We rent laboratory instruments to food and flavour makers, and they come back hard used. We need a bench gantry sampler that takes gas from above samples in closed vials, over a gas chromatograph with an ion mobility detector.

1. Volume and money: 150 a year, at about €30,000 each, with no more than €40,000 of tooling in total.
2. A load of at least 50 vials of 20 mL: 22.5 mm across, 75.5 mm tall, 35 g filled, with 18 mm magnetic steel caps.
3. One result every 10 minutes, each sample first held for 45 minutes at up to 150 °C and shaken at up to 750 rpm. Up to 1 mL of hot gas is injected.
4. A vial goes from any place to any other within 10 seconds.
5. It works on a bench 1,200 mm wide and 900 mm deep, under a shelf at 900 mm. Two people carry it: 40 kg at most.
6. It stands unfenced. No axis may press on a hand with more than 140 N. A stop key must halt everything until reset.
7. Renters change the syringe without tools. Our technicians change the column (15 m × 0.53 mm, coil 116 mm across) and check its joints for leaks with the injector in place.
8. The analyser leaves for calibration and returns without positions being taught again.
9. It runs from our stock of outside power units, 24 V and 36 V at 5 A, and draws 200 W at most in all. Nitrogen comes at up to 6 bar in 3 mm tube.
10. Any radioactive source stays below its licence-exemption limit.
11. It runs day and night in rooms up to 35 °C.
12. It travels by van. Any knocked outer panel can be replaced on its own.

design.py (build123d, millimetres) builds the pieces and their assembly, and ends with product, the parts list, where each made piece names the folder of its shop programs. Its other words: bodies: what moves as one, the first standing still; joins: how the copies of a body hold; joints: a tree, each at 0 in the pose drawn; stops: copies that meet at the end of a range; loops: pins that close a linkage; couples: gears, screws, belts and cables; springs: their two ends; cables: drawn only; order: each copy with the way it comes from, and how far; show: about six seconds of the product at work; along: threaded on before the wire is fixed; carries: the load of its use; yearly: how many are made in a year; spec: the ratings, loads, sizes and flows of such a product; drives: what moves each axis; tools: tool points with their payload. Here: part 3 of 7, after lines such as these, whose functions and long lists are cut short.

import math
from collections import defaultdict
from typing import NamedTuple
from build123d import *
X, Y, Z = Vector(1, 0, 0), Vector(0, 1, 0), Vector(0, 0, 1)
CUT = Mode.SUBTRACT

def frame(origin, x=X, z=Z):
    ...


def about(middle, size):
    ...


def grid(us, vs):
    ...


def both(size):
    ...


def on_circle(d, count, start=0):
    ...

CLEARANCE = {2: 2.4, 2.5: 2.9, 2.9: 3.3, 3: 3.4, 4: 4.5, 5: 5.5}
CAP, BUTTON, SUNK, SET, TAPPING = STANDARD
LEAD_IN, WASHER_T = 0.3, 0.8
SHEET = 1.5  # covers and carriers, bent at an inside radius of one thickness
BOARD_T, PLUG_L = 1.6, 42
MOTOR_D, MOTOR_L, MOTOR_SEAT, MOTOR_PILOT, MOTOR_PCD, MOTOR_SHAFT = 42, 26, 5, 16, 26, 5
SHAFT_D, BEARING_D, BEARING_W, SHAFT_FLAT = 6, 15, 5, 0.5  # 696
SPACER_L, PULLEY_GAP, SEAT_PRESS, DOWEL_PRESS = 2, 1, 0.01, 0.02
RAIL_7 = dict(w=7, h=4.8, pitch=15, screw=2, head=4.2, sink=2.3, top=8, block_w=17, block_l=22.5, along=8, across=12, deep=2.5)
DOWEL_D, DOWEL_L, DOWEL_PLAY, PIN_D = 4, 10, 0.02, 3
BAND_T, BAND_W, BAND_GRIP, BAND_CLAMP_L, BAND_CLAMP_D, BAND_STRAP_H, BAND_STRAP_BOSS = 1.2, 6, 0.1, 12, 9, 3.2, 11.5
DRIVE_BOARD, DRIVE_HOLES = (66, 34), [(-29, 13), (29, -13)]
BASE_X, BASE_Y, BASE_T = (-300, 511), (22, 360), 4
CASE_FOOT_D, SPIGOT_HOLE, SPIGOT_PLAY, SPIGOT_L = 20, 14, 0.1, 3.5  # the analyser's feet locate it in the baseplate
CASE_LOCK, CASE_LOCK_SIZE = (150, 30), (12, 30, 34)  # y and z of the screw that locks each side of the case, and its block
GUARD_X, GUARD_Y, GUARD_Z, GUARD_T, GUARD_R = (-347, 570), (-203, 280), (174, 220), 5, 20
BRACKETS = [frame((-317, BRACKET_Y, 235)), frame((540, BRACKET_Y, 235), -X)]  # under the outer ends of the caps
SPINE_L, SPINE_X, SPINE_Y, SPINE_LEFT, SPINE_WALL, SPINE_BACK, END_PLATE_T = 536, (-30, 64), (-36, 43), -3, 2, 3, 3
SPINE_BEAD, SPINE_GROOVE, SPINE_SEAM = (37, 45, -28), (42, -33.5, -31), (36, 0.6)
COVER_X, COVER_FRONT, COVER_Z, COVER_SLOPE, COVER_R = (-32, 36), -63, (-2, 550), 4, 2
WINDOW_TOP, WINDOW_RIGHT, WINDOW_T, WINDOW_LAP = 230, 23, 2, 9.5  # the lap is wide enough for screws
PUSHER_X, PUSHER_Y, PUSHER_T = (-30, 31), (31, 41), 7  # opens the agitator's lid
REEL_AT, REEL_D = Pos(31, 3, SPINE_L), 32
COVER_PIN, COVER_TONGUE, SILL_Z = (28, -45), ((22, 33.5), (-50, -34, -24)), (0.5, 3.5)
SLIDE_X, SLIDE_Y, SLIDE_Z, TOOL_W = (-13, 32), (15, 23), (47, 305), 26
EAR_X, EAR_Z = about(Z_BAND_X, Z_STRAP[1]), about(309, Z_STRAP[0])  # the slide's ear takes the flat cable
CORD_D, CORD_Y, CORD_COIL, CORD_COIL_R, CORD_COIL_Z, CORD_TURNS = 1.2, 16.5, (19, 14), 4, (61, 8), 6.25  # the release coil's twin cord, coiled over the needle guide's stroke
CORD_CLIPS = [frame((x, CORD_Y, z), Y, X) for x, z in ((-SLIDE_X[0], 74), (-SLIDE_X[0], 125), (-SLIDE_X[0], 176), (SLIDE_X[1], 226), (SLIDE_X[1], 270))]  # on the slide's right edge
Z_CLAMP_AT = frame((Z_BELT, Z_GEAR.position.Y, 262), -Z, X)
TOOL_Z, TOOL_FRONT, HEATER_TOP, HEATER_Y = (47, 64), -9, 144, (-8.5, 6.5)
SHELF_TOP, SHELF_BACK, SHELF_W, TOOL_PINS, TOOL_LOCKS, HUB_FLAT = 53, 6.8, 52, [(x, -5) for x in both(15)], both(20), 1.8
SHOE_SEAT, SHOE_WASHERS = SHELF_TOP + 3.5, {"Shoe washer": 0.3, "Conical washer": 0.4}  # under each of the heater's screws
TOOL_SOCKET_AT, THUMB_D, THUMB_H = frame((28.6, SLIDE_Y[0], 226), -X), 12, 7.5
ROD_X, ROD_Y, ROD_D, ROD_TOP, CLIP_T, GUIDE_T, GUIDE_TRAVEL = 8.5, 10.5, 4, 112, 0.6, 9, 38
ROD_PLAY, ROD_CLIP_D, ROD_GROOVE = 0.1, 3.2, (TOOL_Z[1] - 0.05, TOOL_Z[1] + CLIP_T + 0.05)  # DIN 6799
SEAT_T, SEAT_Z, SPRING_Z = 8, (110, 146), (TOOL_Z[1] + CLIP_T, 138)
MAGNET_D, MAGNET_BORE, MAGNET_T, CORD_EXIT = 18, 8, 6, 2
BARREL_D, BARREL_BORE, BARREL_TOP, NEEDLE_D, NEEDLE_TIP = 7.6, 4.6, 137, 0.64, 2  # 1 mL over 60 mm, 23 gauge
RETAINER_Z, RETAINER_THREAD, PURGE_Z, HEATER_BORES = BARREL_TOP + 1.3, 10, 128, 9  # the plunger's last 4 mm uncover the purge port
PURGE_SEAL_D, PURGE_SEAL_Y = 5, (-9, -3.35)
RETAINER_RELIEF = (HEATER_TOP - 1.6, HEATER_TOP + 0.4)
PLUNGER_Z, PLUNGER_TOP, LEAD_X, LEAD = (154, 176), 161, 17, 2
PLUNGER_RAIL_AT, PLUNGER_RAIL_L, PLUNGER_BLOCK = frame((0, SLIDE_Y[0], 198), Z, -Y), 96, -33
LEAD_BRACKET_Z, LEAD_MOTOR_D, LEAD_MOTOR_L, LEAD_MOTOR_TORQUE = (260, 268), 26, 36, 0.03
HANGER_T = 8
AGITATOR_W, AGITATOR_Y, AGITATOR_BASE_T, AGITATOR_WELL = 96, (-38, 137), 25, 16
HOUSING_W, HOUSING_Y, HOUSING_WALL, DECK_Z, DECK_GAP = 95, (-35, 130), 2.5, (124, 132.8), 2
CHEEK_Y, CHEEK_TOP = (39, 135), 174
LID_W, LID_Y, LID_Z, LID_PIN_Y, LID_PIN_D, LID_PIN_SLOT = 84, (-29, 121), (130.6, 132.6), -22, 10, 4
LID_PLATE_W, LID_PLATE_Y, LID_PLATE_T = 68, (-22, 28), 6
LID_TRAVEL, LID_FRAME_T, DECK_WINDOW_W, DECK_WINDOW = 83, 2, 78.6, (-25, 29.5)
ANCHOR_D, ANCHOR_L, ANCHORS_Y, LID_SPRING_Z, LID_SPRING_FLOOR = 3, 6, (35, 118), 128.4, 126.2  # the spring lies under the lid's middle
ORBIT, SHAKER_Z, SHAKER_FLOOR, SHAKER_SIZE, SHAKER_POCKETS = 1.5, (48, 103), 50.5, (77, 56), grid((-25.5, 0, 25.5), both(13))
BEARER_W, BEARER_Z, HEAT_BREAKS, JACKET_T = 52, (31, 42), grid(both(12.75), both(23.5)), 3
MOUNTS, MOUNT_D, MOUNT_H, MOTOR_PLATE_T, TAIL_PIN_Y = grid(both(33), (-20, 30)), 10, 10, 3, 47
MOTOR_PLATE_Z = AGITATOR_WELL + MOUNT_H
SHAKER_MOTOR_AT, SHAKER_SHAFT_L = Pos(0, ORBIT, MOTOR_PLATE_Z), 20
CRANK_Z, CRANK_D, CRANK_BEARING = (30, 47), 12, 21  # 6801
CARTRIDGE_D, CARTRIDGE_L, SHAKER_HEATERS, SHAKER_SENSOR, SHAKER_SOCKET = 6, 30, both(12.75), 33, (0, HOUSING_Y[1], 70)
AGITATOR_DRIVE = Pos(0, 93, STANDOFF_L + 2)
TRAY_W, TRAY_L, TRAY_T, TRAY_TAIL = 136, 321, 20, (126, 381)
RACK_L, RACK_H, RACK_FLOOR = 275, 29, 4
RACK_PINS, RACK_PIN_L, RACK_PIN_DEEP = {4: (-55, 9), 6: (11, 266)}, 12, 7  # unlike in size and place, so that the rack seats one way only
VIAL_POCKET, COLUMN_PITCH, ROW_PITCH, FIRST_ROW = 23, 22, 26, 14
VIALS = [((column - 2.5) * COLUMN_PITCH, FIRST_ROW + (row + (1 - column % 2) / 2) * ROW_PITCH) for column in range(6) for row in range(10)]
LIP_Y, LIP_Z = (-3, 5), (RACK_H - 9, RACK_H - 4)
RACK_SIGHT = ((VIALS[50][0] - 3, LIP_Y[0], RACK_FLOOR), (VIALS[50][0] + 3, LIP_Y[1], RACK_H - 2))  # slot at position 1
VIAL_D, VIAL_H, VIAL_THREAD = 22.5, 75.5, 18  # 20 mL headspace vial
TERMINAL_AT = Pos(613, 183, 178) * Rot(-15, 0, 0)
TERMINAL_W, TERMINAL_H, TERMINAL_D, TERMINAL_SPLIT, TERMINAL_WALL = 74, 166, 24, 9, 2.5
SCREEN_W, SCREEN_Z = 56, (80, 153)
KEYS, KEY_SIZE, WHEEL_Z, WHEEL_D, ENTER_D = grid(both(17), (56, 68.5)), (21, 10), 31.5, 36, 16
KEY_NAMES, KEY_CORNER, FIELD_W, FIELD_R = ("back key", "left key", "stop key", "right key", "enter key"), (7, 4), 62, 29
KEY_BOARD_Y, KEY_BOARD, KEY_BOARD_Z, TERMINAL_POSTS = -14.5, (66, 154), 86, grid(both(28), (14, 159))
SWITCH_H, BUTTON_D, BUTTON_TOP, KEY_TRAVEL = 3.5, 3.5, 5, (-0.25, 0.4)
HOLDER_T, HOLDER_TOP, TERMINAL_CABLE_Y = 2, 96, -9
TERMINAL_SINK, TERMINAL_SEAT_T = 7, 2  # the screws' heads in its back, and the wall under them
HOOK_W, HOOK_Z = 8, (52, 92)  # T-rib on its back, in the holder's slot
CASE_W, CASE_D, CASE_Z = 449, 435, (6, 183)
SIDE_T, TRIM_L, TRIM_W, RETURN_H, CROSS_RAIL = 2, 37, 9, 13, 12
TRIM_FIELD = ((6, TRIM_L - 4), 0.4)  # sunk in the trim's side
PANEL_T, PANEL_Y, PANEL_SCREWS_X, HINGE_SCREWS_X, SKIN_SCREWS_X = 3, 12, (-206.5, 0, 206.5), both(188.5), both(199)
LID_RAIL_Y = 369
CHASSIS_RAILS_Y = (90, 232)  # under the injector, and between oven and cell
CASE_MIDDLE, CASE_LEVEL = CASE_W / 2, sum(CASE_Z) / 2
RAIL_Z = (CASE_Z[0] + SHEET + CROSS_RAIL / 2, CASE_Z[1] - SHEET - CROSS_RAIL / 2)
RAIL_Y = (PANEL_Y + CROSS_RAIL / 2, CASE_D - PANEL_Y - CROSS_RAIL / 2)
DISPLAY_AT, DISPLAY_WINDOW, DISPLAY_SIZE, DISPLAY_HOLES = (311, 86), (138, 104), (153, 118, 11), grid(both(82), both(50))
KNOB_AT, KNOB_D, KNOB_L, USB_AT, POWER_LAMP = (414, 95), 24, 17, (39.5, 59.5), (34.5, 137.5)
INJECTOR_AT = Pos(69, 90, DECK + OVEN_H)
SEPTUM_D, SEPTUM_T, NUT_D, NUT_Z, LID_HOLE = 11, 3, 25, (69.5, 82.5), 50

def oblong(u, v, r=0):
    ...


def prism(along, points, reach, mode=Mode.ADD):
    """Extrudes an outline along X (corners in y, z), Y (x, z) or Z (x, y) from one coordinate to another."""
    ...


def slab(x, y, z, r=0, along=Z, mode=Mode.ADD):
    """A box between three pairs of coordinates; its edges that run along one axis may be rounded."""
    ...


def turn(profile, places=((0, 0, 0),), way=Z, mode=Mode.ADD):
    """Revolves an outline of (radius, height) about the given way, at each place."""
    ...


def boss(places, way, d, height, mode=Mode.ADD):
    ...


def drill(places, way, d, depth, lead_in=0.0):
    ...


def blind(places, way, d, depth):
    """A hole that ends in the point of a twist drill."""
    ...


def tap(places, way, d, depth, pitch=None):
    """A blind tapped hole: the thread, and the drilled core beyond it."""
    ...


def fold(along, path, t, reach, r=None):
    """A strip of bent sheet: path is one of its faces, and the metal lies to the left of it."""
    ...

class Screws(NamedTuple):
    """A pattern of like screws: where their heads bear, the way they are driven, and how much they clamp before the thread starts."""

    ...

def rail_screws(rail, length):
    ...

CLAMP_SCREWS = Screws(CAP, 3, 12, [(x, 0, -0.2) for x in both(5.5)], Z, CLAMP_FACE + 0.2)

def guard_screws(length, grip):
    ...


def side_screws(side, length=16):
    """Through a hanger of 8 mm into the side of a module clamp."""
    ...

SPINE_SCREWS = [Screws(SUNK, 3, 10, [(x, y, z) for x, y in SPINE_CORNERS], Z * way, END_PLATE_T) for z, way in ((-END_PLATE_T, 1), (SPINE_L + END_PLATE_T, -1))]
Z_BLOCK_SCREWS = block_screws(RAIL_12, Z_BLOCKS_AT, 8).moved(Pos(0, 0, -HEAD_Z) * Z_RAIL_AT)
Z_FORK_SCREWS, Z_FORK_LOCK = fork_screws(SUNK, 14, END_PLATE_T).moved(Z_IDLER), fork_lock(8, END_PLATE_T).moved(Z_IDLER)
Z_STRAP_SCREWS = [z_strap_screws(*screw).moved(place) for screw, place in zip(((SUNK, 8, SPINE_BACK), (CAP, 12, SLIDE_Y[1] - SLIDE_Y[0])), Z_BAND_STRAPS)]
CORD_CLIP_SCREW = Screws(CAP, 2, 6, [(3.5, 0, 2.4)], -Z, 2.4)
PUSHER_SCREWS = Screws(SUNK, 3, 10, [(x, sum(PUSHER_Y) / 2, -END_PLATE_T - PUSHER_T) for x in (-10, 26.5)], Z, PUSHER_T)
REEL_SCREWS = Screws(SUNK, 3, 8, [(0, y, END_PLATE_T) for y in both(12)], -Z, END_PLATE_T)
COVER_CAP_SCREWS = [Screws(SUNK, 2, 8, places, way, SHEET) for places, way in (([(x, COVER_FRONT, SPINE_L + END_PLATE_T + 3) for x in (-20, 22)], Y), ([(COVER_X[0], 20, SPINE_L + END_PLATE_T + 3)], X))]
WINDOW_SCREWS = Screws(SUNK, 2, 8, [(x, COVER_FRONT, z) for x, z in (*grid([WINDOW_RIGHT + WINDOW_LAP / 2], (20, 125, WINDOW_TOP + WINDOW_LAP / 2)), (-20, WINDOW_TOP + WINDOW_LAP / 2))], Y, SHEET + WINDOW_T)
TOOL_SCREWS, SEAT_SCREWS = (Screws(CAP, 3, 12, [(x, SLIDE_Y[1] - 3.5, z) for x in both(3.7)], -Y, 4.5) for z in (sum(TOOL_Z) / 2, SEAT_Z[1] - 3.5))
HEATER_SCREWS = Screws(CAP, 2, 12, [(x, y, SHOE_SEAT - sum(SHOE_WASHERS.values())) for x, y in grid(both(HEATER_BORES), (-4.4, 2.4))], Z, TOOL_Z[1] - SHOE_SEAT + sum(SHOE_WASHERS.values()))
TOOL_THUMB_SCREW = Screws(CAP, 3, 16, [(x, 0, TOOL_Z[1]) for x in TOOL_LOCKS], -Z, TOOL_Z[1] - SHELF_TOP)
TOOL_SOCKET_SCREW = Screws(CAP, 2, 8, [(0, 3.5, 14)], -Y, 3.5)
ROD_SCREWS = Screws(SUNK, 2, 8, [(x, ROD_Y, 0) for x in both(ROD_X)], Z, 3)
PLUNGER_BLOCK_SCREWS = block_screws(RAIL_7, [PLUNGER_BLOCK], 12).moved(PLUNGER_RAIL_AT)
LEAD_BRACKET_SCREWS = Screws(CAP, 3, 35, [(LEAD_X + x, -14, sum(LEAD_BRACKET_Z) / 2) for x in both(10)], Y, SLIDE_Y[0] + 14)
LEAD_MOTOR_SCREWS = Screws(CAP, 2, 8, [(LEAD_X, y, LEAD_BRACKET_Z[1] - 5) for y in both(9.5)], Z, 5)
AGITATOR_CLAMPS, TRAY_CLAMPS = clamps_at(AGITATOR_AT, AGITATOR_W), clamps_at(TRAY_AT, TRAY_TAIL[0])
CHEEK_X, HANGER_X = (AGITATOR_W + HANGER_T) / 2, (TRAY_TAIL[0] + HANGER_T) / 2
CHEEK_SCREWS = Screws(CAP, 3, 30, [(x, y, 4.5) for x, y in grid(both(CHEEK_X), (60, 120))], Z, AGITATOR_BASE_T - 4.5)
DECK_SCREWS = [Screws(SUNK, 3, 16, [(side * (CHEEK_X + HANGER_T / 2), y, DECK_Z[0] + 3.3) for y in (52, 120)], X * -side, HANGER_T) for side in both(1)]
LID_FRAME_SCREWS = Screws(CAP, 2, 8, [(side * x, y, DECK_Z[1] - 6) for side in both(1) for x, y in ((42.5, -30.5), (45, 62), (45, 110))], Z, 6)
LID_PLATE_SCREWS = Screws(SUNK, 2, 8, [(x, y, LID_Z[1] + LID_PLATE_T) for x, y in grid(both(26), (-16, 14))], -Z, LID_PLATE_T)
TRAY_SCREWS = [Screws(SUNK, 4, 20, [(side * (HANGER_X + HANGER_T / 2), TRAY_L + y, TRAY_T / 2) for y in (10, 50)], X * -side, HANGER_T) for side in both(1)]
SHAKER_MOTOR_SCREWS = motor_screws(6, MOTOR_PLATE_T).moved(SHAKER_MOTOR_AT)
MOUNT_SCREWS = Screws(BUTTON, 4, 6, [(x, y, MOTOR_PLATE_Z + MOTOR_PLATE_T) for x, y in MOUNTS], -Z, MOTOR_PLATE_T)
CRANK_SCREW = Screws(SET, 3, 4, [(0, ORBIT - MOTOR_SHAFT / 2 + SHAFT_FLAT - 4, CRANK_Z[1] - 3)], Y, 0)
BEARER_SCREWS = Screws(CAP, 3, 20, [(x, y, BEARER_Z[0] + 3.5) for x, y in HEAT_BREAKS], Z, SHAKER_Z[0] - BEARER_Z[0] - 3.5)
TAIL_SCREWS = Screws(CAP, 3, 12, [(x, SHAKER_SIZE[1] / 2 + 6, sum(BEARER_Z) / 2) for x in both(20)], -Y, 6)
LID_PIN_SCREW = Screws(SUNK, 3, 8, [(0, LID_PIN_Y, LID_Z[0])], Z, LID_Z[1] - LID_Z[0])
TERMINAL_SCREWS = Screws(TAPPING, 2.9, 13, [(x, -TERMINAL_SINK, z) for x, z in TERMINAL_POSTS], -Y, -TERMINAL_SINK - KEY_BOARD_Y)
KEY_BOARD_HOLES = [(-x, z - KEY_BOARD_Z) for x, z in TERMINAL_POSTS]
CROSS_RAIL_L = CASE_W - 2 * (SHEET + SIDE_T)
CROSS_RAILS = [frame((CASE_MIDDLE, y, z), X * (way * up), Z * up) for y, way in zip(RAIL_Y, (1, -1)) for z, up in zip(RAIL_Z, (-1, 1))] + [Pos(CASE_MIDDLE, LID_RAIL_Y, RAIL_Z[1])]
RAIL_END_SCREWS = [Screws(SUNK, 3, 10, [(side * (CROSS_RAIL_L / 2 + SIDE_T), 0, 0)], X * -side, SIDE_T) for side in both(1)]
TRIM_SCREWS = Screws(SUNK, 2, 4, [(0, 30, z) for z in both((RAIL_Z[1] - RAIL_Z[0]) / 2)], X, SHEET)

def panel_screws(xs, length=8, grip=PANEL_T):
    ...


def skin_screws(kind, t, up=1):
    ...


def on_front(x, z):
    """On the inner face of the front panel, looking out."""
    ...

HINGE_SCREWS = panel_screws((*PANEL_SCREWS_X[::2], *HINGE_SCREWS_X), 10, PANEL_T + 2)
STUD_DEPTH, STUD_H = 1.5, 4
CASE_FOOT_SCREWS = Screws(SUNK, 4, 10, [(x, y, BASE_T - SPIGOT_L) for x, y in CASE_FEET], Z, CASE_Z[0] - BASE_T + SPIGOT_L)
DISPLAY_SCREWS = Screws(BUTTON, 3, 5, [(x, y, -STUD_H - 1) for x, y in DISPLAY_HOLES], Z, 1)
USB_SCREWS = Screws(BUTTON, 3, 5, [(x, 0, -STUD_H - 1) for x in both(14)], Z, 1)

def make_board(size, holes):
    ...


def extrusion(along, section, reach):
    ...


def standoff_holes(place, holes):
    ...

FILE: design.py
def make_tower_foot():
    """Its tongue reaches under the cover's sill, and carries the pin that holds the cover's foot."""
    (left, right), (front, back), bead = SPINE_X, SPINE_Y, SPINE_BEAD[0]
    opening, ((x0, x1), (tip, neck, root)) = (SLIDE_X[0] - 1, SLIDE_X[1] + 1.5, SLIDE_Y[1] + 1.5), COVER_TONGUE
    tongue = [(bead, neck, 0.5), (x1, neck, 0.5), (x1, tip, 3), (x0, tip, 3), (x0, root, 3), (bead, root, 2)]
    shelf = [(opening[0], SHELF_BACK + 1.2, 2), (-SHELF_W / 2 - 1, SHELF_BACK + 1.2, 1.5), (-SHELF_W / 2 - 1, SPINE_LEFT, 1)]
    with BuildPart() as plate:
        prism(Z, [(left, SPINE_LEFT, 1), (left, back, 1), (right, back, 2), (right, front, 3), (bead, front, 1), *tongue, (bead, opening[2] - 10, 2), (opening[1], opening[2], 1.5), (opening[0], opening[2], 1.5), *shelf], (-END_PLATE_T, 0))
        SPINE_SCREWS[0].clear()
        Z_FORK_SCREWS.clear()
        Z_FORK_LOCK.tap(END_PLATE_T)
        PUSHER_SCREWS.tap(END_PLATE_T)
        drill([(*COVER_PIN, 0)], -Z, PIN_D - DOWEL_PRESS, END_PLATE_T)
    return plate.part


def make_lid_pusher():
    with BuildPart() as pusher:
        slab(PUSHER_X, PUSHER_Y, (-END_PLATE_T - PUSHER_T, -END_PLATE_T), 1, X)
        PUSHER_SCREWS.clear()
    return pusher.part


def make_tower_top():
    (left, right), (front, back) = SPINE_X, SPINE_Y
    with BuildPart() as plate:
        prism(Z, [(left + 2.5, front, 2), (left + 2.5, SPINE_LEFT), (left, SPINE_LEFT + 2.5), (left, back, 1), (right, back, 2), (right, front, 3), (SPINE_GROOVE[0], front, 1), (SPINE_GROOVE[0], -30, 1), (33, -30, 1), (33, front, 1)], (SPINE_L, SPINE_L + END_PLATE_T))
        SPINE_SCREWS[1].clear()
        REEL_SCREWS.moved(REEL_AT).clear()
    return plate.part


def make_balance_reel():
    with BuildPart() as reel:
        boss([(-7, 0, -REEL_D / 2 - 2)], X, REEL_D, 14)
        slab(both(7), about(0, REEL_D), (-REEL_D / 2 - 2, 0))
        REEL_SCREWS.tap(6)
    return reel.part


def cover_roof():
    """What lies over the cover's top, which rises to the right."""
    (left, right), top = COVER_X, COVER_Z[1]
    return [(left - 1, top - COVER_SLOPE), (left + 4, top - COVER_SLOPE), (right - 22, top, 150), (right + 20, top), (right + 20, top + 9), (left - 1, top + 9)]


def make_tower_cover():
    """It hooks behind the spine on the left, runs in the spine's groove on the right, and drops with its sill over a pin."""
    (left, right), (low, top), back, lip = COVER_X, COVER_Z, SPINE_Y[1] + 0.5 + SHEET, SPINE_GROOVE[2] - 0.5
    with BuildPart() as cover:
        fold(Z, [(left + 10, back), (left, back), (left, COVER_FRONT), (right, COVER_FRONT), (right, lip - SHEET), (SPINE_GROOVE[0] - 0.5, lip - SHEET)], SHEET, (low, top), SHEET)
        prism(Y, [(left - 5, low), (WINDOW_RIGHT, low), (WINDOW_RIGHT, WINDOW_TOP, 1), (left - 5, WINDOW_TOP)], (COVER_FRONT, back), CUT)
        slab((right - 5, right + 9), (SPINE_Y[0] + 1, 0), (low, 0.5), mode=CUT)
        slab((right - 5, right + 9), (SPINE_Y[0] + 1, 0), (SPINE_L - 0.5, top), mode=CUT)
        for screws in (*COVER_CAP_SCREWS, WINDOW_SCREWS):
            screws.clear()
        prism(Y, cover_roof(), (COVER_FRONT, back), CUT)
    return cover.part


def make_cover_cap():
    (left, right), low, back = COVER_X, SPINE_L + END_PLATE_T, SPINE_Y[1]
    with BuildPart() as cap:
        prism(Z, [(left + SHEET, COVER_FRONT + SHEET, COVER_R), (right - SHEET, COVER_FRONT + SHEET, COVER_R), (right - SHEET, SPINE_Y[0] + 1.2), (right, SPINE_Y[0] + 1.2), (right, back, 1), (left + SHEET, back, COVER_R)], (low, COVER_Z[1]))
        slab((left + 11, right - 4), (COVER_FRONT + 11, back - 2.5), (low, COVER_Z[1] - COVER_SLOPE - 2), 3, mode=CUT)  # thick walls on the left and in front take the screws
        for screws in COVER_CAP_SCREWS:
            screws.tap()
        prism(Y, cover_roof(), (COVER_FRONT, back), CUT)
    return cap.part


def make_window():
    left, front = COVER_X[0] + SHEET, COVER_FRONT + SHEET
    with BuildPart() as window:
        fold(Z, [(left, SPINE_LEFT - 1), (left, front), (WINDOW_RIGHT + WINDOW_LAP, front)], WINDOW_T, (COVER_Z[0], WINDOW_TOP + WINDOW_LAP), 2.5)
        WINDOW_SCREWS.clear()
    return window.part


def make_window_sill():
    left, front = COVER_X[0] + SHEET + WINDOW_T, COVER_FRONT + SHEET + WINDOW_T
    with BuildPart() as sill:
        slab((left, WINDOW_RIGHT + WINDOW_LAP), (front, front + 23), SILL_Z, 3)
        slab((left + 8, left + 38), (front + 6, front + 12), SILL_Z, 2.5, mode=CUT)  # finger slot for lifting the cover
        drill([(*COVER_PIN, SILL_Z[0])], Z, PIN_D + 0.2, SILL_Z[1] - SILL_Z[0], 1.2)
    return sill.part


def make_heat_sign():
    """On the cover's front, over the window; it warns of the syringe's heater."""
    with BuildPart() as sign:
        prism(Y, [(sum(COVER_X) / 2 + x, 265 + z, 2) for x, z in on_circle(30, 3, 90)], (COVER_FRONT - 0.2, COVER_FRONT))
    return sign.part


# ---------------------------------------------------------------- head


def make_z_slide():
    (left, right), (low, top) = SLIDE_X, SLIDE_Z
    ear = [(right, EAR_Z[0], 6), (EAR_X[1], EAR_Z[0], 2), (EAR_X[1], EAR_Z[1], 2), (EAR_X[0], EAR_Z[1], 2), (EAR_X[0], top, 6)]
    with BuildPart() as slide:
        prism(Y, [(left, low, 2), (-left, low, 2), (-left, 190, 12), (right, 215, 6), *ear, (left, top, 2)], SLIDE_Y)
        slab(both(6), SLIDE_Y, (TOOL_Z[1] + 6, SPRING_Z[1] - 8), 5.5, Y, CUT)
        for screws in (TOOL_SCREWS, SEAT_SCREWS):
            screws.clear(sunk=3.5)
        Z_BLOCK_SCREWS.clear(sunk=3)
        rail_screws(RAIL_7, PLUNGER_RAIL_L).moved(PLUNGER_RAIL_AT).tap()
        LEAD_BRACKET_SCREWS.tap(SLIDE_Y[1] - SLIDE_Y[0])
        CLAMP_SCREWS.moved(Z_CLAMP_AT).tap()
        Z_STRAP_SCREWS[1].clear()
        for place in CORD_CLIPS:
            CORD_CLIP_SCREW.moved(place).tap()
        TOOL_SOCKET_SCREW.moved(TOOL_SOCKET_AT).tap()
    return slide.part


def make_cord_clip():
    """Its groove is shallower than the cord, which it presses on the slide's edge"""
    with BuildPart() as clip:
        slab((-1.7, 6.5), both(4), (0, CORD_CLIP_SCREW.grip), 1)
        slab(about(0, CORD_D + 0.2), both(4), (0, CORD_D - BAND_GRIP), mode=CUT)
        CORD_CLIP_SCREW.clear()
    return clip.part


def rod_places(z):
    return [(x, ROD_Y, z) for x in both(ROD_X)]

def make_tool_base():
    """It stays on the slide with the needle guide and its springs; the syringe tool stands on its shelf, on two pins."""
    half, back = TOOL_W / 2, SLIDE_Y[0]
    side = [(SHELF_W / 2, TOOL_FRONT, 2), (SHELF_W / 2, SHELF_BACK, 2), (half, SHELF_BACK, 2), (half, back, 2)]
    with BuildPart() as base:
        prism(Z, side + [(-x, y, r) for x, y, r in side[::-1]], (TOOL_Z[0], SHELF_TOP))
        slab(both(half), (SHELF_BACK, back), (SHELF_TOP, TOOL_Z[1]), 2)
        slab(both(2), (TOOL_FRONT - 4, 2), TOOL_Z, 1.9, mode=CUT)  # the needle comes in from the front
        drill(rod_places(TOOL_Z[1]), -Z, ROD_D, TOOL_Z[1] - TOOL_Z[0], LEAD_IN)
        drill([(x, y, SHELF_TOP) for x, y in TOOL_PINS], -Z, PIN_D - DOWEL_PRESS, SHELF_TOP - TOOL_Z[0])
        TOOL_THUMB_SCREW.tap(SHELF_TOP - TOOL_Z[0])
        TOOL_SCREWS.tap(back - SHELF_BACK)
    return base.part


def make_tool_shoe():
    """The heat break under the syringe's heater; the flat in its seat turns the barrel's side port to the purge line."""
    with BuildPart() as shoe:
        slab(about(0, SHELF_W), HEATER_Y, (SHELF_TOP, TOOL_Z[1]), 1.5)
        slab(both(2.6), (-2.6, HUB_FLAT + 0.1), (TOOL_Z[1] - 6.5, TOOL_Z[1]), 1.3, mode=CUT)
        drill([(0, 0, SHELF_TOP)], Z, 2, TOOL_Z[1] - SHELF_TOP)
        drill([(x, y, SHELF_TOP) for x, y in TOOL_PINS], Z, PIN_D + 0.1, 5, 0.5)
        HEATER_SCREWS.clear()
        drill([(x, y, SHELF_TOP) for x, y, _ in HEATER_SCREWS.places], Z, 5.2, SHOE_SEAT - SHELF_TOP)
        TOOL_THUMB_SCREW.clear()
    return shoe.part


def make_thumb_screw(length):
    with BuildPart() as screw:
        turn([(0, -length), (1.15, -length), (1.5, 0.35 - length), (1.5, 0), (3, 0), (3, THUMB_H - 2.5), (THUMB_D / 2, THUMB_H - 2.5, 0.4), (THUMB_D / 2, THUMB_H, 0.4), (0, THUMB_H)])
    return screw.part


def make_tool_socket():
    with BuildPart() as socket:
        slab(both(3.3), (0, 6), (0, 19), 0.5)
        slab(both(2.3), (1, 5), (0, 6), mode=CUT)
        TOOL_SOCKET_SCREW.clear(sunk=2.5)
    return socket.part


def make_tool_plug():
    with BuildPart() as tool_plug:
        slab(both(3.3), (0.2, 6), (-14, 0), 0.5)
        slab(both(2.25), (1.05, 4.95), (0, 5.5))
    return tool_plug.part


def make_syringe_heater():
    low, top = TOOL_Z[1], HEATER_TOP
    with BuildPart() as heater:
        slab(about(0, TOOL_W), HEATER_Y, (low, top), 1.5)
        drill([(0, 0, top)], -Z, BARREL_D + 0.6, top - low)
        tap([(0, 0, top)], -Z, RETAINER_THREAD, 6.5, 1)
        blind([(-HEATER_BORES, 1, top)], -Z, 4.1, 40)  # cartridge
        blind([(HEATER_BORES, 3, top)], -Z, 3.1, 20)  # sensor
        drill([(0, HEATER_Y[0], PURGE_Z)], Y, PURGE_SEAL_D, -HEATER_Y[0])  # purge line to the barrel's side port
        HEATER_SCREWS.tap()
    return heater.part


def make_syringe_barrel():
    seat = TOOL_Z[1]
    with BuildPart() as barrel:
        turn([(0, NEEDLE_TIP), (NEEDLE_D / 2, NEEDLE_TIP + 1), (NEEDLE_D / 2, seat - 6), (2.5, seat - 6), (2.5, seat), (BARREL_D / 2, seat), (BARREL_D / 2, BARREL_TOP), (BARREL_BORE / 2, BARREL_TOP), (BARREL_BORE / 2, seat + 2), (0, seat + 2)])
        slab(both(3), (HUB_FLAT, 3), (seat - 6, seat), mode=CUT)
        drill([(0, 0, PURGE_Z)], -Y, 1, BARREL_D)
    return barrel.part


def make_syringe_plunger():
    tip, r = TOOL_Z[1] + 2, BARREL_BORE / 2 - 0.03
    with BuildPart() as plunger:
        turn([(0, tip), (r, tip), (r, tip + 3), (1, tip + 3), (1, PLUNGER_TOP - 6), (2.25, PLUNGER_TOP - 6), (2.25, PLUNGER_TOP), (0, PLUNGER_TOP)])
    return plunger.part


def make_retainer():
    r, low, (end, head) = RETAINER_THREAD / 2, RETAINER_Z, RETAINER_RELIEF
    with BuildPart() as retainer:
        turn([(2.5, low), (r - 0.6, low), (r, low + 0.6), (r, end), (r - 0.7, end), (r - 0.7, head), (6.2, head), (6.2, head + 5.5), (5.7, head + 6), (2.5, head + 6)])
    return retainer.part


def make_needle_guide():
    with BuildPart() as guide:
        prism(Z, [(-10, -10.7, 8), (10, -10.7, 8), (TOOL_W / 2, 5, 3), (TOOL_W / 2, 14.5, 4), (-TOOL_W / 2, 14.5, 4), (-TOOL_W / 2, 5, 3)], (0, GUIDE_T))
        drill([(0, 0, 0)], Z, MAGNET_D + 0.1, MAGNET_T)
        slab((6, TOOL_W + 2), about(CORD_EXIT, 3), (MAGNET_T - 0.5, GUIDE_T), 1.4, mode=CUT)  # the release coil's lead
        drill([(0, 0, GUIDE_T)], -Z, 1, GUIDE_T, 1.5)
        drill(rod_places(GUIDE_T), -Z, ROD_D, GUIDE_T - ROD_SCREWS.grip)
        ROD_SCREWS.clear()
    return guide.part


def make_guide_rod():
    """Drawn bar; its E-clip rests on the tool base, and the end above it guides the spring."""
    r, low = (ROD_D - ROD_PLAY) / 2, ROD_SCREWS.grip
    with BuildPart() as rod:
        turn([(0, low), (r - 0.3, low), (r, low + 0.3), (r, ROD_TOP - 0.5), (r - 0.5, ROD_TOP), (0, ROD_TOP)])
        turn(oblong((ROD_CLIP_D / 2, r), ROD_GROOVE), mode=CUT)
        tap([(0, 0, low)], Z, 2, 5.8)
    return rod.part


def make_e_clip():
    with BuildPart() as clip:
        turn(oblong((ROD_CLIP_D / 2, 3.5), (0, CLIP_T)))
        slab((0, 4), both(1.35), (0, CLIP_T), mode=CUT)
    return clip.part


def make_spring_seat():
    with BuildPart() as seat:
        slab(about(0, TOOL_W), (SLIDE_Y[0] - SEAT_T, SLIDE_Y[0]), SEAT_Z, 1)
        drill(rod_places(SEAT_Z[0]), Z, 5.6, SPRING_Z[1] - SEAT_Z[0], LEAD_IN)
        drill(rod_places(SEAT_Z[1]), -Z, 4.2, SEAT_Z[1] - SPRING_Z[1])
        SEAT_SCREWS.tap(SEAT_T)
    return seat.part


def make_plunger_carriage():
    back = SLIDE_Y[0] - RAIL_7["top"]
    with BuildPart() as carriage:
        slab((-9.5, LEAD_X + 7.5), (-8, back), PLUNGER_Z, 1.5)
        drill([(0, 0, PLUNGER_Z[0])], Z, 4.6, PLUNGER_TOP - PLUNGER_Z[0], LEAD_IN)
        drill([(LEAD_X, 0, PLUNGER_Z[1])], -Z, 9, PLUNGER_Z[1] - PLUNGER_Z[0], LEAD_IN)
        PLUNGER_BLOCK_SCREWS.clear(sunk=6)
        drill([(0, -8, PLUNGER_TOP - 3), (LEAD_X, -8, PLUNGER_Z[1] - 7)], Y, 3, 8)
    return carriage.part


def make_lead_bracket():
    with BuildPart() as bracket:
        slab(about(LEAD_X, 29), (-14, SLIDE_Y[0]), LEAD_BRACKET_Z, 1.5)
        drill([(LEAD_X, 0, LEAD_BRACKET_Z[1])], -Z, 12.5, 8, LEAD_IN)
        LEAD_BRACKET_SCREWS.clear()
        LEAD_MOTOR_SCREWS.clear(sunk=3)
    return bracket.part


def make_lead_motor():
    seat, r = LEAD_BRACKET_Z[1], LEAD_MOTOR_D / 2
    with BuildPart() as motor:
        turn([(2.55, seat - 1.5), (6.2, seat - 1.5), (6.2, seat), (r, seat), (r, seat + LEAD_MOTOR_L - 9), (r - 1, seat + LEAD_MOTOR_L - 9), (r - 1, seat + LEAD_MOTOR_L), (0, seat + LEAD_MOTOR_L), (0, seat + 24), (2.55, seat + 24)], [(LEAD_X, 0, 0)])
        LEAD_MOTOR_SCREWS.tap(4)
    return motor.part


def make_lead_screw():  # Tr5 x 2
    with BuildPart() as screw:
        boss([(LEAD_X, 0, PLUNGER_Z[0] + 4)], Z, 5, LEAD_BRACKET_Z[1] + 19.5 - PLUNGER_Z[0])
    return screw.part


def make_lead_nut():
    top = PLUNGER_Z[1]
    with BuildPart() as nut:
        turn([(2.55, top - 14), (4.48, top - 14), (4.48, top), (6, top), (6, top + 2), (2.55, top + 2)], [(LEAD_X, 0, 0)])
    return nut.part


# ---------------------------------------------------------------- agitator


def make_agitator_base():
    top, inside = AGITATOR_BASE_T, HOUSING_W / 2 - HOUSING_WALL - 0.2
    with BuildPart() as base:
        slab(about(0, AGITATOR_W + 2 * HANGER_T), AGITATOR_Y, (0, top), 3)
        slab(both(inside), (HOUSING_Y[0] + HOUSING_WALL + 0.2, HOUSING_Y[1] - HOUSING_WALL - 0.2), (top, top + 2), 3)  # spigot for the housing
        slab(both(inside - 3), (-29, HOUSING_Y[1] - 6), (AGITATOR_WELL, top + 2), 8, mode=CUT)
        slab(both(inside - 3), (62, HOUSING_Y[1] - 6), (3, top + 2), 8, mode=CUT)
        drill([(0, ORBIT, 0)], Z, MOTOR_D + 4, top)
        tap([(x, y, AGITATOR_WELL) for x, y in MOUNTS], -Z, 4, 11)
        CHEEK_SCREWS.clear(sunk=4.5)
        standoff_holes(AGITATOR_DRIVE * Pos(0, 0, -2), DRIVE_HOLES)
    return base.part


def make_agitator_cheek():
    """Drawn about its own middle plane and countersunk on both faces, so that it serves on either side."""
    front, back = CHEEK_Y
    with BuildPart() as cheek:
        prism(X, [(front + 8, AGITATOR_BASE_T), (back, AGITATOR_BASE_T), (back, CHEEK_TOP, 2), (front + 32, CHEEK_TOP, 2), (front, DECK_Z[1] + 2, 2), (front + 8, 105, 20)], about(0, HANGER_T))
        slab(about(0, HANGER_T), (front + 22, back - 14), (AGITATOR_BASE_T + 22, DECK_Z[0] - 10), 8, X, CUT)
        for (place, side), screws in zip(AGITATOR_CLAMPS, DECK_SCREWS):
            side_screws(side).moved(Pos(-side * CHEEK_X, 0, 0) * place).clear()
            screws.moved(Pos(-side * CHEEK_X, 0, 0)).clear()
        CHEEK_SCREWS._replace(places=[(0, *p[1:]) for p in CHEEK_SCREWS.places[:2]]).tap()
    return cheek.part


def housing_section():
    return oblong(about(0, HOUSING_W), HOUSING_Y, 4), [oblong(about(0, HOUSING_W - 2 * HOUSING_WALL), (HOUSING_Y[0] + HOUSING_WALL, HOUSING_Y[1] - HOUSING_WALL), 1.5)]


def make_agitator_housing():
    with BuildPart() as housing:
        extrusion(Z, housing_section(), (AGITATOR_BASE_T, DECK_Z[0]))
        drill([SHAKER_SOCKET], -Y, 12.4, HOUSING_WALL)
    return housing.part


def make_agitator_deck():
    half, (front, back), (low, top) = AGITATOR_W / 2, HOUSING_Y, DECK_Z
    step = [(half - 1.7, front + 1.2, 3), (half - 1.7, CHEEK_Y[0], 6), (half, CHEEK_Y[0] + 6, 6), (half, back + 2, 3)]
    with BuildPart() as deck:
        slab(both(half), (front - 2, back + 2), (low + DECK_GAP, top), 3)
        prism(Z, step + [(-x, y, r) for x, y, r in step[::-1]], (low, low + DECK_GAP))  # set back, it leaves a gap over the housing
        slab(about(0, LID_W + 0.6), (LID_Y[0], back + 12), (LID_Z[0], top), 5.5, mode=CUT)  # the lid's track
        slab(about(0, DECK_WINDOW_W), DECK_WINDOW, DECK_Z, 3, mode=CUT)  # room for the needle guide over each vial, and for the caps' orbit
        slab(both(3), (ANCHORS_Y[0] - 3.5, back + 12), (LID_SPRING_FLOOR, top), 2.9, mode=CUT)
        drill([(0, ANCHORS_Y[0], low)], Z, ANCHOR_D - 0.1, LID_SPRING_FLOOR - low)
        LID_FRAME_SCREWS.clear(sunk=top - low - LID_FRAME_SCREWS.grip)
        for screws in DECK_SCREWS:
            screws.tap()
    return deck.part


def make_lid_frame():
    """Its lips hold the lid down in its track with 0.2 play, and its rear bar stops it."""
    with BuildPart() as lid_frame:
        slab(about(0, AGITATOR_W), (HOUSING_Y[0] - 2, HOUSING_Y[1] + 2), (DECK_Z[1], DECK_Z[1] + LID_FRAME_T), 3)
        slab(about(0, DECK_WINDOW_W), (LID_PIN_Y - 7.5, LID_PLATE_Y[1] + LID_TRAVEL), (DECK_Z[1], DECK_Z[1] + LID_FRAME_T), 4, mode=CUT)
        LID_FRAME_SCREWS.tap(LID_FRAME_T)
    return lid_frame.part


def make_agitator_lid():
    t = LID_Z[1] - LID_Z[0]
    with BuildPart() as lid:
        slab(about(0, LID_W), LID_Y, LID_Z, 6)
        LID_PIN_SCREW.clear()
        LID_PLATE_SCREWS.tap(t)
        drill([(0, ANCHORS_Y[1], LID_Z[0])], Z, ANCHOR_D - DOWEL_PRESS, t)
    return lid.part


def make_lid_plate():
    """It keeps the hand off the warm part of the lid, over the vials."""
    with BuildPart() as plate:
        slab(about(0, LID_PLATE_W), LID_PLATE_Y, (LID_Z[1], LID_Z[1] + LID_PLATE_T), 3)
        slab(both(7.5), (LID_PIN_Y - 15, LID_PIN_Y + 7.5), (LID_Z[1], LID_Z[1] + LID_PLATE_T), 7, mode=CUT)
        LID_PLATE_SCREWS.clear()
    return plate.part


def make_lid_pin():
    """The pusher under the tower drives it back and holds the lid open; the spring shuts the lid as the tower leaves."""
    r = LID_PIN_D / 2
    with BuildPart() as pin:
        turn([(0, 0), (6.5, 0), (6.5, 7), (r, 8), (r, 29), (r - 0.5, 29.5), (0, 29.5)])
        slab(about(0, LID_PIN_SLOT), both(7), (14, 30), mode=CUT)
        tap([(0, 0, 0)], Z, 3, 6.8)
    return pin.part


def make_spring_anchor():
    r = ANCHOR_D / 2
    with BuildPart() as anchor:
        turn([(0, 0), (r, 0), (r, 3.8), (r - 0.5, 3.8), (r - 0.5, 4.8), (r, 4.8), (r, ANCHOR_L), (0, ANCHOR_L)])
    return anchor.part


def make_rubber_mount():
    with BuildPart() as mount:
        boss([(0, 0, 0)], Z, MOUNT_D, MOUNT_H)
        boss([(0, 0, 0)], -Z, 4, 10)
        drill([(0, 0, MOUNT_H)], -Z, 4, 4)
    return mount.part


def make_motor_plate():
    with BuildPart() as plate:
        slab(both(40), (-27, TAIL_PIN_Y + 8), (MOTOR_PLATE_Z, MOTOR_PLATE_Z + MOTOR_PLATE_T), 6)
        drill([SHAKER_MOTOR_AT.position], Z, MOTOR_PILOT + 0.2, MOTOR_PLATE_T)
        drill([(0, TAIL_PIN_Y, MOTOR_PLATE_Z)], Z, 5 - DOWEL_PRESS, MOTOR_PLATE_T)
        SHAKER_MOTOR_SCREWS.clear()
        MOUNT_SCREWS.clear()
    return plate.part


def make_eccentric():
    """The floor of its bore stands on the shaft's end, and so sets the vials' caps 2.6 under the lid; the set screw only drives"""
    (low, top), shoulder = CRANK_Z, BEARER_Z[0]
    with BuildPart() as crank:
        turn([(0, low), (7.5, low), (7.5, shoulder), (CRANK_D / 2, shoulder), (CRANK_D / 2, top - 0.4), (CRANK_D / 2 - 0.4, top), (0, top)])
        drill([(0, ORBIT, low)], Z, MOTOR_SHAFT, MOTOR_PLATE_Z + SHAKER_SHAFT_L - low)
        drill([(0, ORBIT, CRANK_SCREW.places[0][2])], -Y, 3, 8)
    return crank.part


def make_shaker_bearer():
    """It holds the bearings, cool, under the heated block, which stands on it by four spacers"""
    low, top = BEARER_Z
    with BuildPart() as bearer:
        slab(about(0, BEARER_W), about(0, SHAKER_SIZE[1]), BEARER_Z, 2)
        drill([(0, 0, low)], Z, CRANK_BEARING - 2 * SEAT_PRESS, 2 * BEARING_W, LEAD_IN)
        drill([(0, 0, low)], Z, 18, top - low)
        BEARER_SCREWS.clear(sunk=3.5)
        TAIL_SCREWS.tap()
    return bearer.part


def make_shaker_block():
    low, top = SHAKER_Z
    with BuildPart() as block:
        slab(about(0, SHAKER_SIZE[0]), about(0, SHAKER_SIZE[1]), SHAKER_Z, 6)
        drill([(x, y, top) for x, y in SHAKER_POCKETS], -Z, VIAL_POCKET, top - SHAKER_FLOOR, 0.8)
        blind([(x, 0, low) for x in SHAKER_HEATERS], Z, CARTRIDGE_D + 0.1, CARTRIDGE_L)
        blind([(SHAKER_SENSOR, 0, low)], Z, 3.1, 20)
        BEARER_SCREWS.tap()
    return block.part


def make_shaker_jacket():
    with BuildPart() as jacket:
        for t, mode in ((JACKET_T, Mode.ADD), (0, CUT)):
            slab(both(SHAKER_SIZE[0] / 2 + t), both(SHAKER_SIZE[1] / 2 + t), (SHAKER_Z[1] - 55, SHAKER_Z[1]), 6 + t, mode=mode)
    return jacket.part


def make_shaker_tail():
    root = SHAKER_SIZE[1] / 2
    with BuildPart() as tail:
        prism(Z, [(-24, root), (24, root), (24, root + 6), (7, root + 6, 1.6), (7, TAIL_PIN_Y + 7, 2), (-7, TAIL_PIN_Y + 7, 2), (-7, root + 6, 1.6), (-24, root + 6)], about(sum(BEARER_Z) / 2, 10))
        slab(both(2.55), (TAIL_PIN_Y - 7.5, TAIL_PIN_Y + 15), BEARER_Z, 2.2, mode=CUT)
        TAIL_SCREWS.clear(sunk=1)
    return tail.part


# ---------------------------------------------------------------- tray and vials


def make_tray_hanger():
    """Drawn about its own middle plane and countersunk on both faces, so that it serves on either side."""
    with BuildPart() as hanger:
        slab(about(0, HANGER_T), (TRAY_L, TRAY_TAIL[1]), (0, TRAY_CLAMPS[0][0].position.Z - 1), 2, X)
        for (place, side), screws in zip(TRAY_CLAMPS, TRAY_SCREWS):
            side_screws(side).moved(Pos(-side * HANGER_X, 0, 0) * place).clear()
            screws.moved(Pos(-side * HANGER_X, 0, 0)).clear()
    return hanger.part


def make_tray_holder():
    half, tail, corner = TRAY_W / 2, TRAY_TAIL[0] / 2, 38
    side = [(corner, 2, 3.2), (corner, -4, 1), (half, -4, 3), (half, TRAY_L - 6, 1), (tail, TRAY_L - 3, 6), (tail, TRAY_TAIL[1], 2)]
    with BuildPart() as holder:
        prism(Z, side + [(-x, y, r) for x, y, r in side[::-1]], (0, TRAY_T))
        for x, y in grid(((-half + 6, -2), (2, half - 6)), ((18, 135), (139, 256))):  # ribbed underneath
            slab(x, y, (0, TRAY_T - 3), 8, mode=CUT)
        slab(both(tail - 18), (RACK_L + 4, TRAY_TAIL[1] - 8), (0, TRAY_T - 3), 8, mode=CUT)
        for y in ((30, 75), (150, 200)):  # hand holds
            slab(both(TRAY_W), y, (0, 3), mode=CUT)
        slab((corner - 8, corner - 1), (-6, 12), (0, TRAY_T), 3.2, mode=CUT)  # notch that marks position 1
        blind([(half, 72, TRAY_T - 5)], -X, 6, 2)  # teaching mark
        slab(both(4.5), (-6, 10), (TRAY_T - 4, TRAY_T), 3.2, mode=CUT)  # notch for lifting the rack
        for d, at in RACK_PINS.items():
            drill([(*at, TRAY_T)], -Z, d - DOWEL_PRESS, RACK_PIN_DEEP)
        for screws in TRAY_SCREWS:
            screws.tap()
    return holder.part


def make_rack():
    with BuildPart() as rack:
        slab(about(0, TRAY_W), (0, RACK_L), (0, RACK_H), 2)
        slab(about(0, TRAY_W), LIP_Y, LIP_Z, 2)  # finger lip
        drill([(x, y, RACK_H) for x, y in VIALS], -Z, VIAL_POCKET, RACK_H - RACK_FLOOR)
        slab(*zip(*RACK_SIGHT), 2.9, Y, CUT)
        for d, at in RACK_PINS.items():
            drill([(*at, 0)], Z, d + 0.2, RACK_PIN_L - RACK_PIN_DEEP + 1, 1.5)
    return rack.part


def make_vial():
    r, neck = VIAL_D / 2, VIAL_THREAD / 2
    with BuildPart() as vial:
        turn([(0, 0), (r, 0, 4), (r, 61), (neck - 1, 65), (neck - 1, 68), (neck, 68), (neck, VIAL_H), (neck - 2.5, VIAL_H), (neck - 2.5, 64.5), (r - 1.2, 60.5), (r - 1.2, 1.2, 2.8), (0, 1.2)])
    return vial.part


def make_vial_cap():
    neck = VIAL_THREAD / 2
    with BuildPart() as cap:
        turn([(neck, -6), (neck + 1.2, -6), (neck + 1.2, 2, 1.2), (4, 2), (4, 1.5), (0.4, 1.5), (0.4, 0), (neck, 0)])  # the septum is pierced
    return cap.part


# ---------------------------------------------------------------- terminal


def terminal_shell(y, room):
    slab(about(0, TERMINAL_W), y, (0, TERMINAL_H), 4, Y)
    slab(about(0, TERMINAL_W - 2 * TERMINAL_WALL), room, (TERMINAL_WALL, TERMINAL_H - TERMINAL_WALL), 1.5, Y, CUT)


def key_side(x, z):
    """The side on which a key's lower corner gives way to the wheel, or 0."""
    return 0 if z > KEYS[0][1] else 1 if x < 0 else -1


def key_outline(side, grow=0.0):
    w, h, r = KEY_SIZE[0] / 2 + grow, KEY_SIZE[1] / 2 + grow, 2 + grow
    corner = [(w - KEY_CORNER[0], -h, r), (w, KEY_CORNER[1] - h, r)] if side else [(w, -h, r)]
    return [(u * (side or 1), v, r) for u, v, r in ((-w, -h, r), *corner, (w, h, r), (-w, h, r))]


def make_terminal_front():
    face, inside, half = -TERMINAL_D, TERMINAL_WALL - TERMINAL_D, FIELD_W / 2
    with BuildPart() as shell:
        terminal_shell((face, -TERMINAL_SPLIT), (inside, -TERMINAL_SPLIT))
        chamfer(shell.faces().sort_by(Axis.Y)[0].outer_wire().edges(), 1.5)
        prism(Y, [(-half, 3.5, FIELD_R), (half, 3.5, FIELD_R), (half, TERMINAL_H - 3.5, 1), (-half, TERMINAL_H - 3.5, 1)], (face, face + 0.6), CUT)  # the field of screen and keys, round at its foot
        slab(about(0, SCREEN_W), (face, inside), SCREEN_Z, 1, Y, CUT)
        for x, z in KEYS:
            prism(Y, [(x + u, z + v, r) for u, v, r in key_outline(key_side(x, z), 0.4)], (face, inside), CUT)
        drill([(0, face, WHEEL_Z)], Y, WHEEL_D + 1, TERMINAL_WALL)
        boss([(x, inside, z) for x, z in TERMINAL_POSTS], Y, 6.5, KEY_BOARD_Y - inside)
        drill([(x, KEY_BOARD_Y, z) for x, z in TERMINAL_POSTS], -Y, 2.3, 6.5)
        drill([(0, TERMINAL_CABLE_Y, 0)], Z, 7, TERMINAL_WALL)
    return shell.part


def make_terminal_back():
    with BuildPart() as shell:
        terminal_shell((-TERMINAL_SPLIT, 0), (-TERMINAL_SPLIT, -TERMINAL_WALL))
        fillet(shell.faces().sort_by(Axis.Y)[-1].edges(), 2.5)
        boss([(x, -TERMINAL_WALL, z) for x, z in TERMINAL_POSTS], -Y, 9, TERMINAL_SINK + TERMINAL_SEAT_T - TERMINAL_WALL)
        boss([(x, -TERMINAL_WALL, z) for x, z in TERMINAL_POSTS], -Y, 6.5, -KEY_BOARD_Y - BOARD_T - TERMINAL_WALL)
        slab(about(0, HOOK_W), (0, HOLDER_T + 0.3), HOOK_Z, 3.9, Y)
        slab(about(0, 2 * HOOK_W), (HOLDER_T + 0.3, HOLDER_T + 2.8), HOOK_Z, 4, Y)
        TERMINAL_SCREWS.clear(sunk=TERMINAL_SINK)
        drill([(0, TERMINAL_CABLE_Y, 0)], Z, 7, TERMINAL_WALL)
    return shell.part


def make_terminal_display():
    inside = TERMINAL_WALL - TERMINAL_D
    with BuildPart() as display:
        slab(about(0, SCREEN_W + 4), (inside, inside + 4), (SCREEN_Z[0] - 2, SCREEN_Z[1] + 2))
        slab(about(0, SCREEN_W - 2), (inside - 1.5, inside), (SCREEN_Z[0] + 1, SCREEN_Z[1] - 1))
    return display.part


def make_key_board():
    return make_board(KEY_BOARD, KEY_BOARD_HOLES)


def make_key_switch():
    with BuildPart() as switch:
        slab(both(3), both(3), (0, SWITCH_H))
        drill([(0, 0, SWITCH_H)], -Z, BUTTON_D + 0.1, 1.5 - KEY_TRAVEL[0])
    return switch.part


def make_key_button():
    with BuildPart() as button:
        boss([(0, 0, BUTTON_TOP)], -Z, BUTTON_D, BUTTON_TOP - SWITCH_H + 1.5)
    return button.part


def button_socket():
    drill([(0, 0, BUTTON_TOP)], -Z, BUTTON_D + 0.1, 1)


def make_key(side=0):
    """Drawn from the board's face; its rim lies behind the shell."""
    w, h = KEY_SIZE
    with BuildPart() as key:
        slab(about(0, w + 3), about(0, h + 1.6), (BUTTON_TOP - 1, 6.6), 2)
        button_socket()
        prism(Z, key_outline(side), (6.6, 10.5))
        chamfer(key.faces().sort_by(Axis.Z)[-1].edges(), 0.6)
    return key.part


def make_enter_key():
    r = ENTER_D / 2 - 0.3
    with BuildPart() as key:
        turn([(0, BUTTON_TOP - 1), (3, BUTTON_TOP - 1), (3, 6.9), (r + 1.5, 6.9), (r + 1.5, 7.6), (r, 7.6), (r, 10.8), (r - 0.6, 11.4), (0, 11.4)])
        button_socket()
    return key.part


def make_scroll_wheel():
    r = WHEEL_D / 2
    with BuildPart() as wheel:
        turn([(11.05, 4.5), (13, 4.5), (13, 8), (r, 8), (r, 10.3), (r - 0.7, 11), (ENTER_D / 2, 11), (ENTER_D / 2, 8), (11.05, 8)])
        drill([(*on_circle(25.5, 1, 152)[0], 11)], -Z, 6, 1.2)  # finger dimple
    return wheel.part


def make_bend_relief():
    ribs = [(r, z - k * 5) for k in range(4) for r, z in ((4.4 - 0.2 * k, -4), (4.4 - 0.2 * k, -7.5), (3.2, -7.5), (3.2, -9))]
    with BuildPart() as relief:
        turn([(2.5, TERMINAL_WALL + 2), (5, TERMINAL_WALL + 2), (5, TERMINAL_WALL), (3.45, TERMINAL_WALL), (3.45, 0), (5, 0), (5, -4), *ribs, (2.5, -24)])
    return relief.part


def make_terminal_holder():
    t, left, right = HOLDER_T, GUARD_X[1] - TERMINAL_AT.position.X, TERMINAL_W / 2 + 0.5
    with BuildPart() as holder:
        slab(both(right - t - 2), (0, t), (t + 2, HOLDER_TOP), 3, Y)
        fold(X, [(-TERMINAL_D - 2, -t), (t, -t), (t, 20)], t, both(28))
        fold(Z, [(right + t, -14), (right + t, t), (-right - t, t), (-right - t, -14)], t, (66, 92))
        fold(Z, [(left, 88), (left, 0), (-20, 0)], t, (22, 57))
        slab(both(6), (-TERMINAL_D - 9, -3), (-t, 0), 3, mode=CUT)
        slab(about(0, HOOK_W + 0.6), (0, t), (HOOK_Z[0] - 2, 110), 4, Y, CUT)
        guard_screws(14, GUARD_T + t).moved(TERMINAL_AT.inverse() * BRACKETS[1]).clear(depth=t)
    return holder.part


# ---------------------------------------------------------------- analyser's case


def make_cross_rail():
    with BuildPart() as rail:
        slab(about(0, CROSS_RAIL_L), about(0, CROSS_RAIL), about(0, CROSS_RAIL))
        for screws in RAIL_END_SCREWS:
            screws.tap()
        panel_screws((*PANEL_SCREWS_X, *HINGE_SCREWS_X)).tap()
        skin_screws(BUTTON, 0).tap(CROSS_RAIL)
    return rail.part


def make_case_side():
    """Its holes are symmetric top to bottom, so that it serves on either side."""
    with BuildPart() as side:
        slab((0, SIDE_T), about(0, CASE_D - 4), about(0, CASE_Z[1] - CASE_Z[0] - 6.4), 1, X)
        holes = grid([y - CASE_D / 2 for y in (*RAIL_Y, LID_RAIL_Y, *CHASSIS_RAILS_Y)], [z - CASE_LEVEL for z in RAIL_Z])
        Screws(SUNK, 3, 10, [(0, y, z) for y, z in holes], X, SIDE_T).clear()
        for end, up in ((-CASE_D / 2, Z), (CASE_D / 2, -Z)):
            TRIM_SCREWS.moved(frame((-SHEET, end, 0), X, up)).tap(SIDE_T)
        drill([(0, CASE_LOCK[0] - CASE_D / 2, z) for z in both(CASE_LOCK[1] - CASE_LEVEL)], X, 6.5, SIDE_T)  # for the lock screw
    return side.part


def trim_section():
    slot = SHEET + SIDE_T + 0.1
    return [(0, 0, 1.5), (TRIM_W, 0, 1), (TRIM_W, PANEL_Y - 2, 0.5), (slot, PANEL_Y - 2, 0.5), (slot, 2), (SHEET, 2), (SHEET, TRIM_L, 0.4), (0, TRIM_L, 0.4)], []


def make_corner_trim():
    with BuildPart() as trim:
        extrusion(Z, trim_section(), about(0, CASE_Z[1] - CASE_Z[0]))
        slab((0, TRIM_FIELD[1]), TRIM_FIELD[0], about(0, CASE_Z[1] - CASE_Z[0] - 2 * RETURN_H), 3.5, X, CUT)
        TRIM_SCREWS.clear()
    return trim.part


def case_skin(face, down):
    """Lid or floor: folded over the sides between the trims, with a tongue at each end."""
    path = [(0, face + down * RETURN_H), (0, face), (CASE_W, face), (CASE_W, face + down * RETURN_H)]
    fold(Y, path[::down], SHEET, (TRIM_L + 0.3, CASE_D - TRIM_L - 0.3))
    z = sorted((face, face + down * SHEET))
    slab((2 * SHEET + 0.2, CASE_W - 2 * SHEET - 0.2), (PANEL_Y - 1.7, CASE_D - PANEL_Y + 1.7), z)
    slab((TRIM_W + 0.3, CASE_W - TRIM_W - 0.3), (0, CASE_D), z)


def make_case_lid():
    with BuildPart() as lid:
        case_skin(CASE_Z[1], -1)
        drill([(INJECTOR_AT.position.X, INJECTOR_AT.position.Y, CASE_Z[1])], -Z, LID_HOLE, SHEET)
        skin_screws(BUTTON, SHEET).moved(CROSS_RAILS[4]).clear()
    return lid.part

def vents(z):
    for k in range(12):
        slab(about(250 + 14 * k, 6), (185, 225), z, 2.9, mode=CUT)


def make_case_floor():
    with BuildPart() as floor:
        case_skin(CASE_Z[0], 1)
        for place in CROSS_RAILS[:4:2]:
            skin_screws(BUTTON, SHEET).moved(place).clear()
        vents((CASE_Z[0], CASE_Z[0] + SHEET))
        CASE_FOOT_SCREWS.clinch(SHEET)
    return floor.part


def make_case_foot():
    """Its collar stands on the baseplate, and its spigot drops into a hole there"""
    r, low = (SPIGOT_HOLE - SPIGOT_PLAY) / 2, BASE_T - SPIGOT_L
    with BuildPart() as foot:
        turn([(0, low), (r - 1, low), (r, low + 1), (r, BASE_T), (CASE_FOOT_D / 2, BASE_T), (CASE_FOOT_D / 2, CASE_Z[0]), (0, CASE_Z[0])])
        CASE_FOOT_SCREWS._replace(places=[(0, 0, low)]).clear()
    return foot.part


def blank_panel(y):
    slab((TRIM_W + 0.3, CASE_W - TRIM_W - 0.3), y, (CASE_Z[0] + SHEET + 0.3, CASE_Z[1] - SHEET - 0.3), 1, Y)


def front_studs():
    screws = (DISPLAY_SCREWS.moved(on_front(*DISPLAY_AT)), USB_SCREWS.moved(on_front(*USB_AT)))
    return [p for s in screws for p in s.at(s.grip + STUD_H)]


def make_front_panel():
    y = (PANEL_Y - PANEL_T, PANEL_Y)
    with BuildPart() as panel:
        blank_panel(y)
        slab(about(DISPLAY_AT[0], DISPLAY_WINDOW[0]), y, about(DISPLAY_AT[1], DISPLAY_WINDOW[1]), 1.5, Y, CUT)
        slab(about(USB_AT[0], 16), y, about(USB_AT[1], 8), 1.5, Y, CUT)
        for (x, z), d in ((KNOB_AT, 7.2), (POWER_LAMP, 3.1)):
            drill([(x, PANEL_Y, z)], -Y, d, PANEL_T)
        drill(front_studs(), -Y, 4.3, STUD_DEPTH)
        panel_screws(PANEL_SCREWS_X).moved(CROSS_RAILS[1]).clear()
        HINGE_SCREWS.moved(CROSS_RAILS[0]).clear()
    return panel.part


def make_blind_standoff():
    with BuildPart() as standoff:
        turn([(0, -STUD_DEPTH), (2.2, -STUD_DEPTH), (2.2, 0), (3, 0), (3, STUD_H), (1.5, STUD_H), (1.5, -0.8), (0, -0.8)])
    return standoff.part


def make_panel_hinge():
    """Its knuckle lies at the panel's lower edge; drawn shut, as one piece"""
    with BuildPart() as hinge:
        slab(both(12), (-2, 0), (-3.5, 3.5), 1, Y)
        boss([(-4.5, -2, 0)], X, 4, 9)
        drill([(x, 0, 0) for x in about(0, PANEL_SCREWS_X[2] - HINGE_SCREWS_X[1])], -Y, CLEARANCE[3], 2)
    return hinge.part


def make_display():
    w, h, t = DISPLAY_SIZE
    with BuildPart() as display:
        slab(about(0, w), about(0, h), (-t - 0.5, -0.5))
        slab(about(0, DISPLAY_WINDOW[0] - 7), about(0, DISPLAY_WINDOW[1] - 6), (-0.5, 1))
        for y in both(DISPLAY_HOLES[-1][1]):
            slab(both(DISPLAY_HOLES[-1][0] + 5), about(y, 10), (-STUD_H - 1, -STUD_H), 2)
        DISPLAY_SCREWS.clear()
    return display.part


def make_display_gasket():
    with BuildPart() as gasket:
        slab(about(0, DISPLAY_SIZE[0] - 4), about(0, DISPLAY_SIZE[1] - 4), (-0.5, 0), 2)
        slab(about(0, DISPLAY_WINDOW[0] - 6.6), about(0, DISPLAY_WINDOW[1] - 5.6), (-0.5, 0), mode=CUT)
    return gasket.part


def make_usb_socket():
    """USB type A."""
    with BuildPart() as socket:
        slab(both(7.5), both(3.5), (-18, 2.5), 1.2)
        slab(both(19), both(5), (-STUD_H - 1, -STUD_H), 2)
        slab(both(6.25), both(2.55), (-6, 2.5), mode=CUT)
        slab(both(5.5), (0.2, 2), (-6, 2))
        USB_SCREWS.clear()
    return socket.part
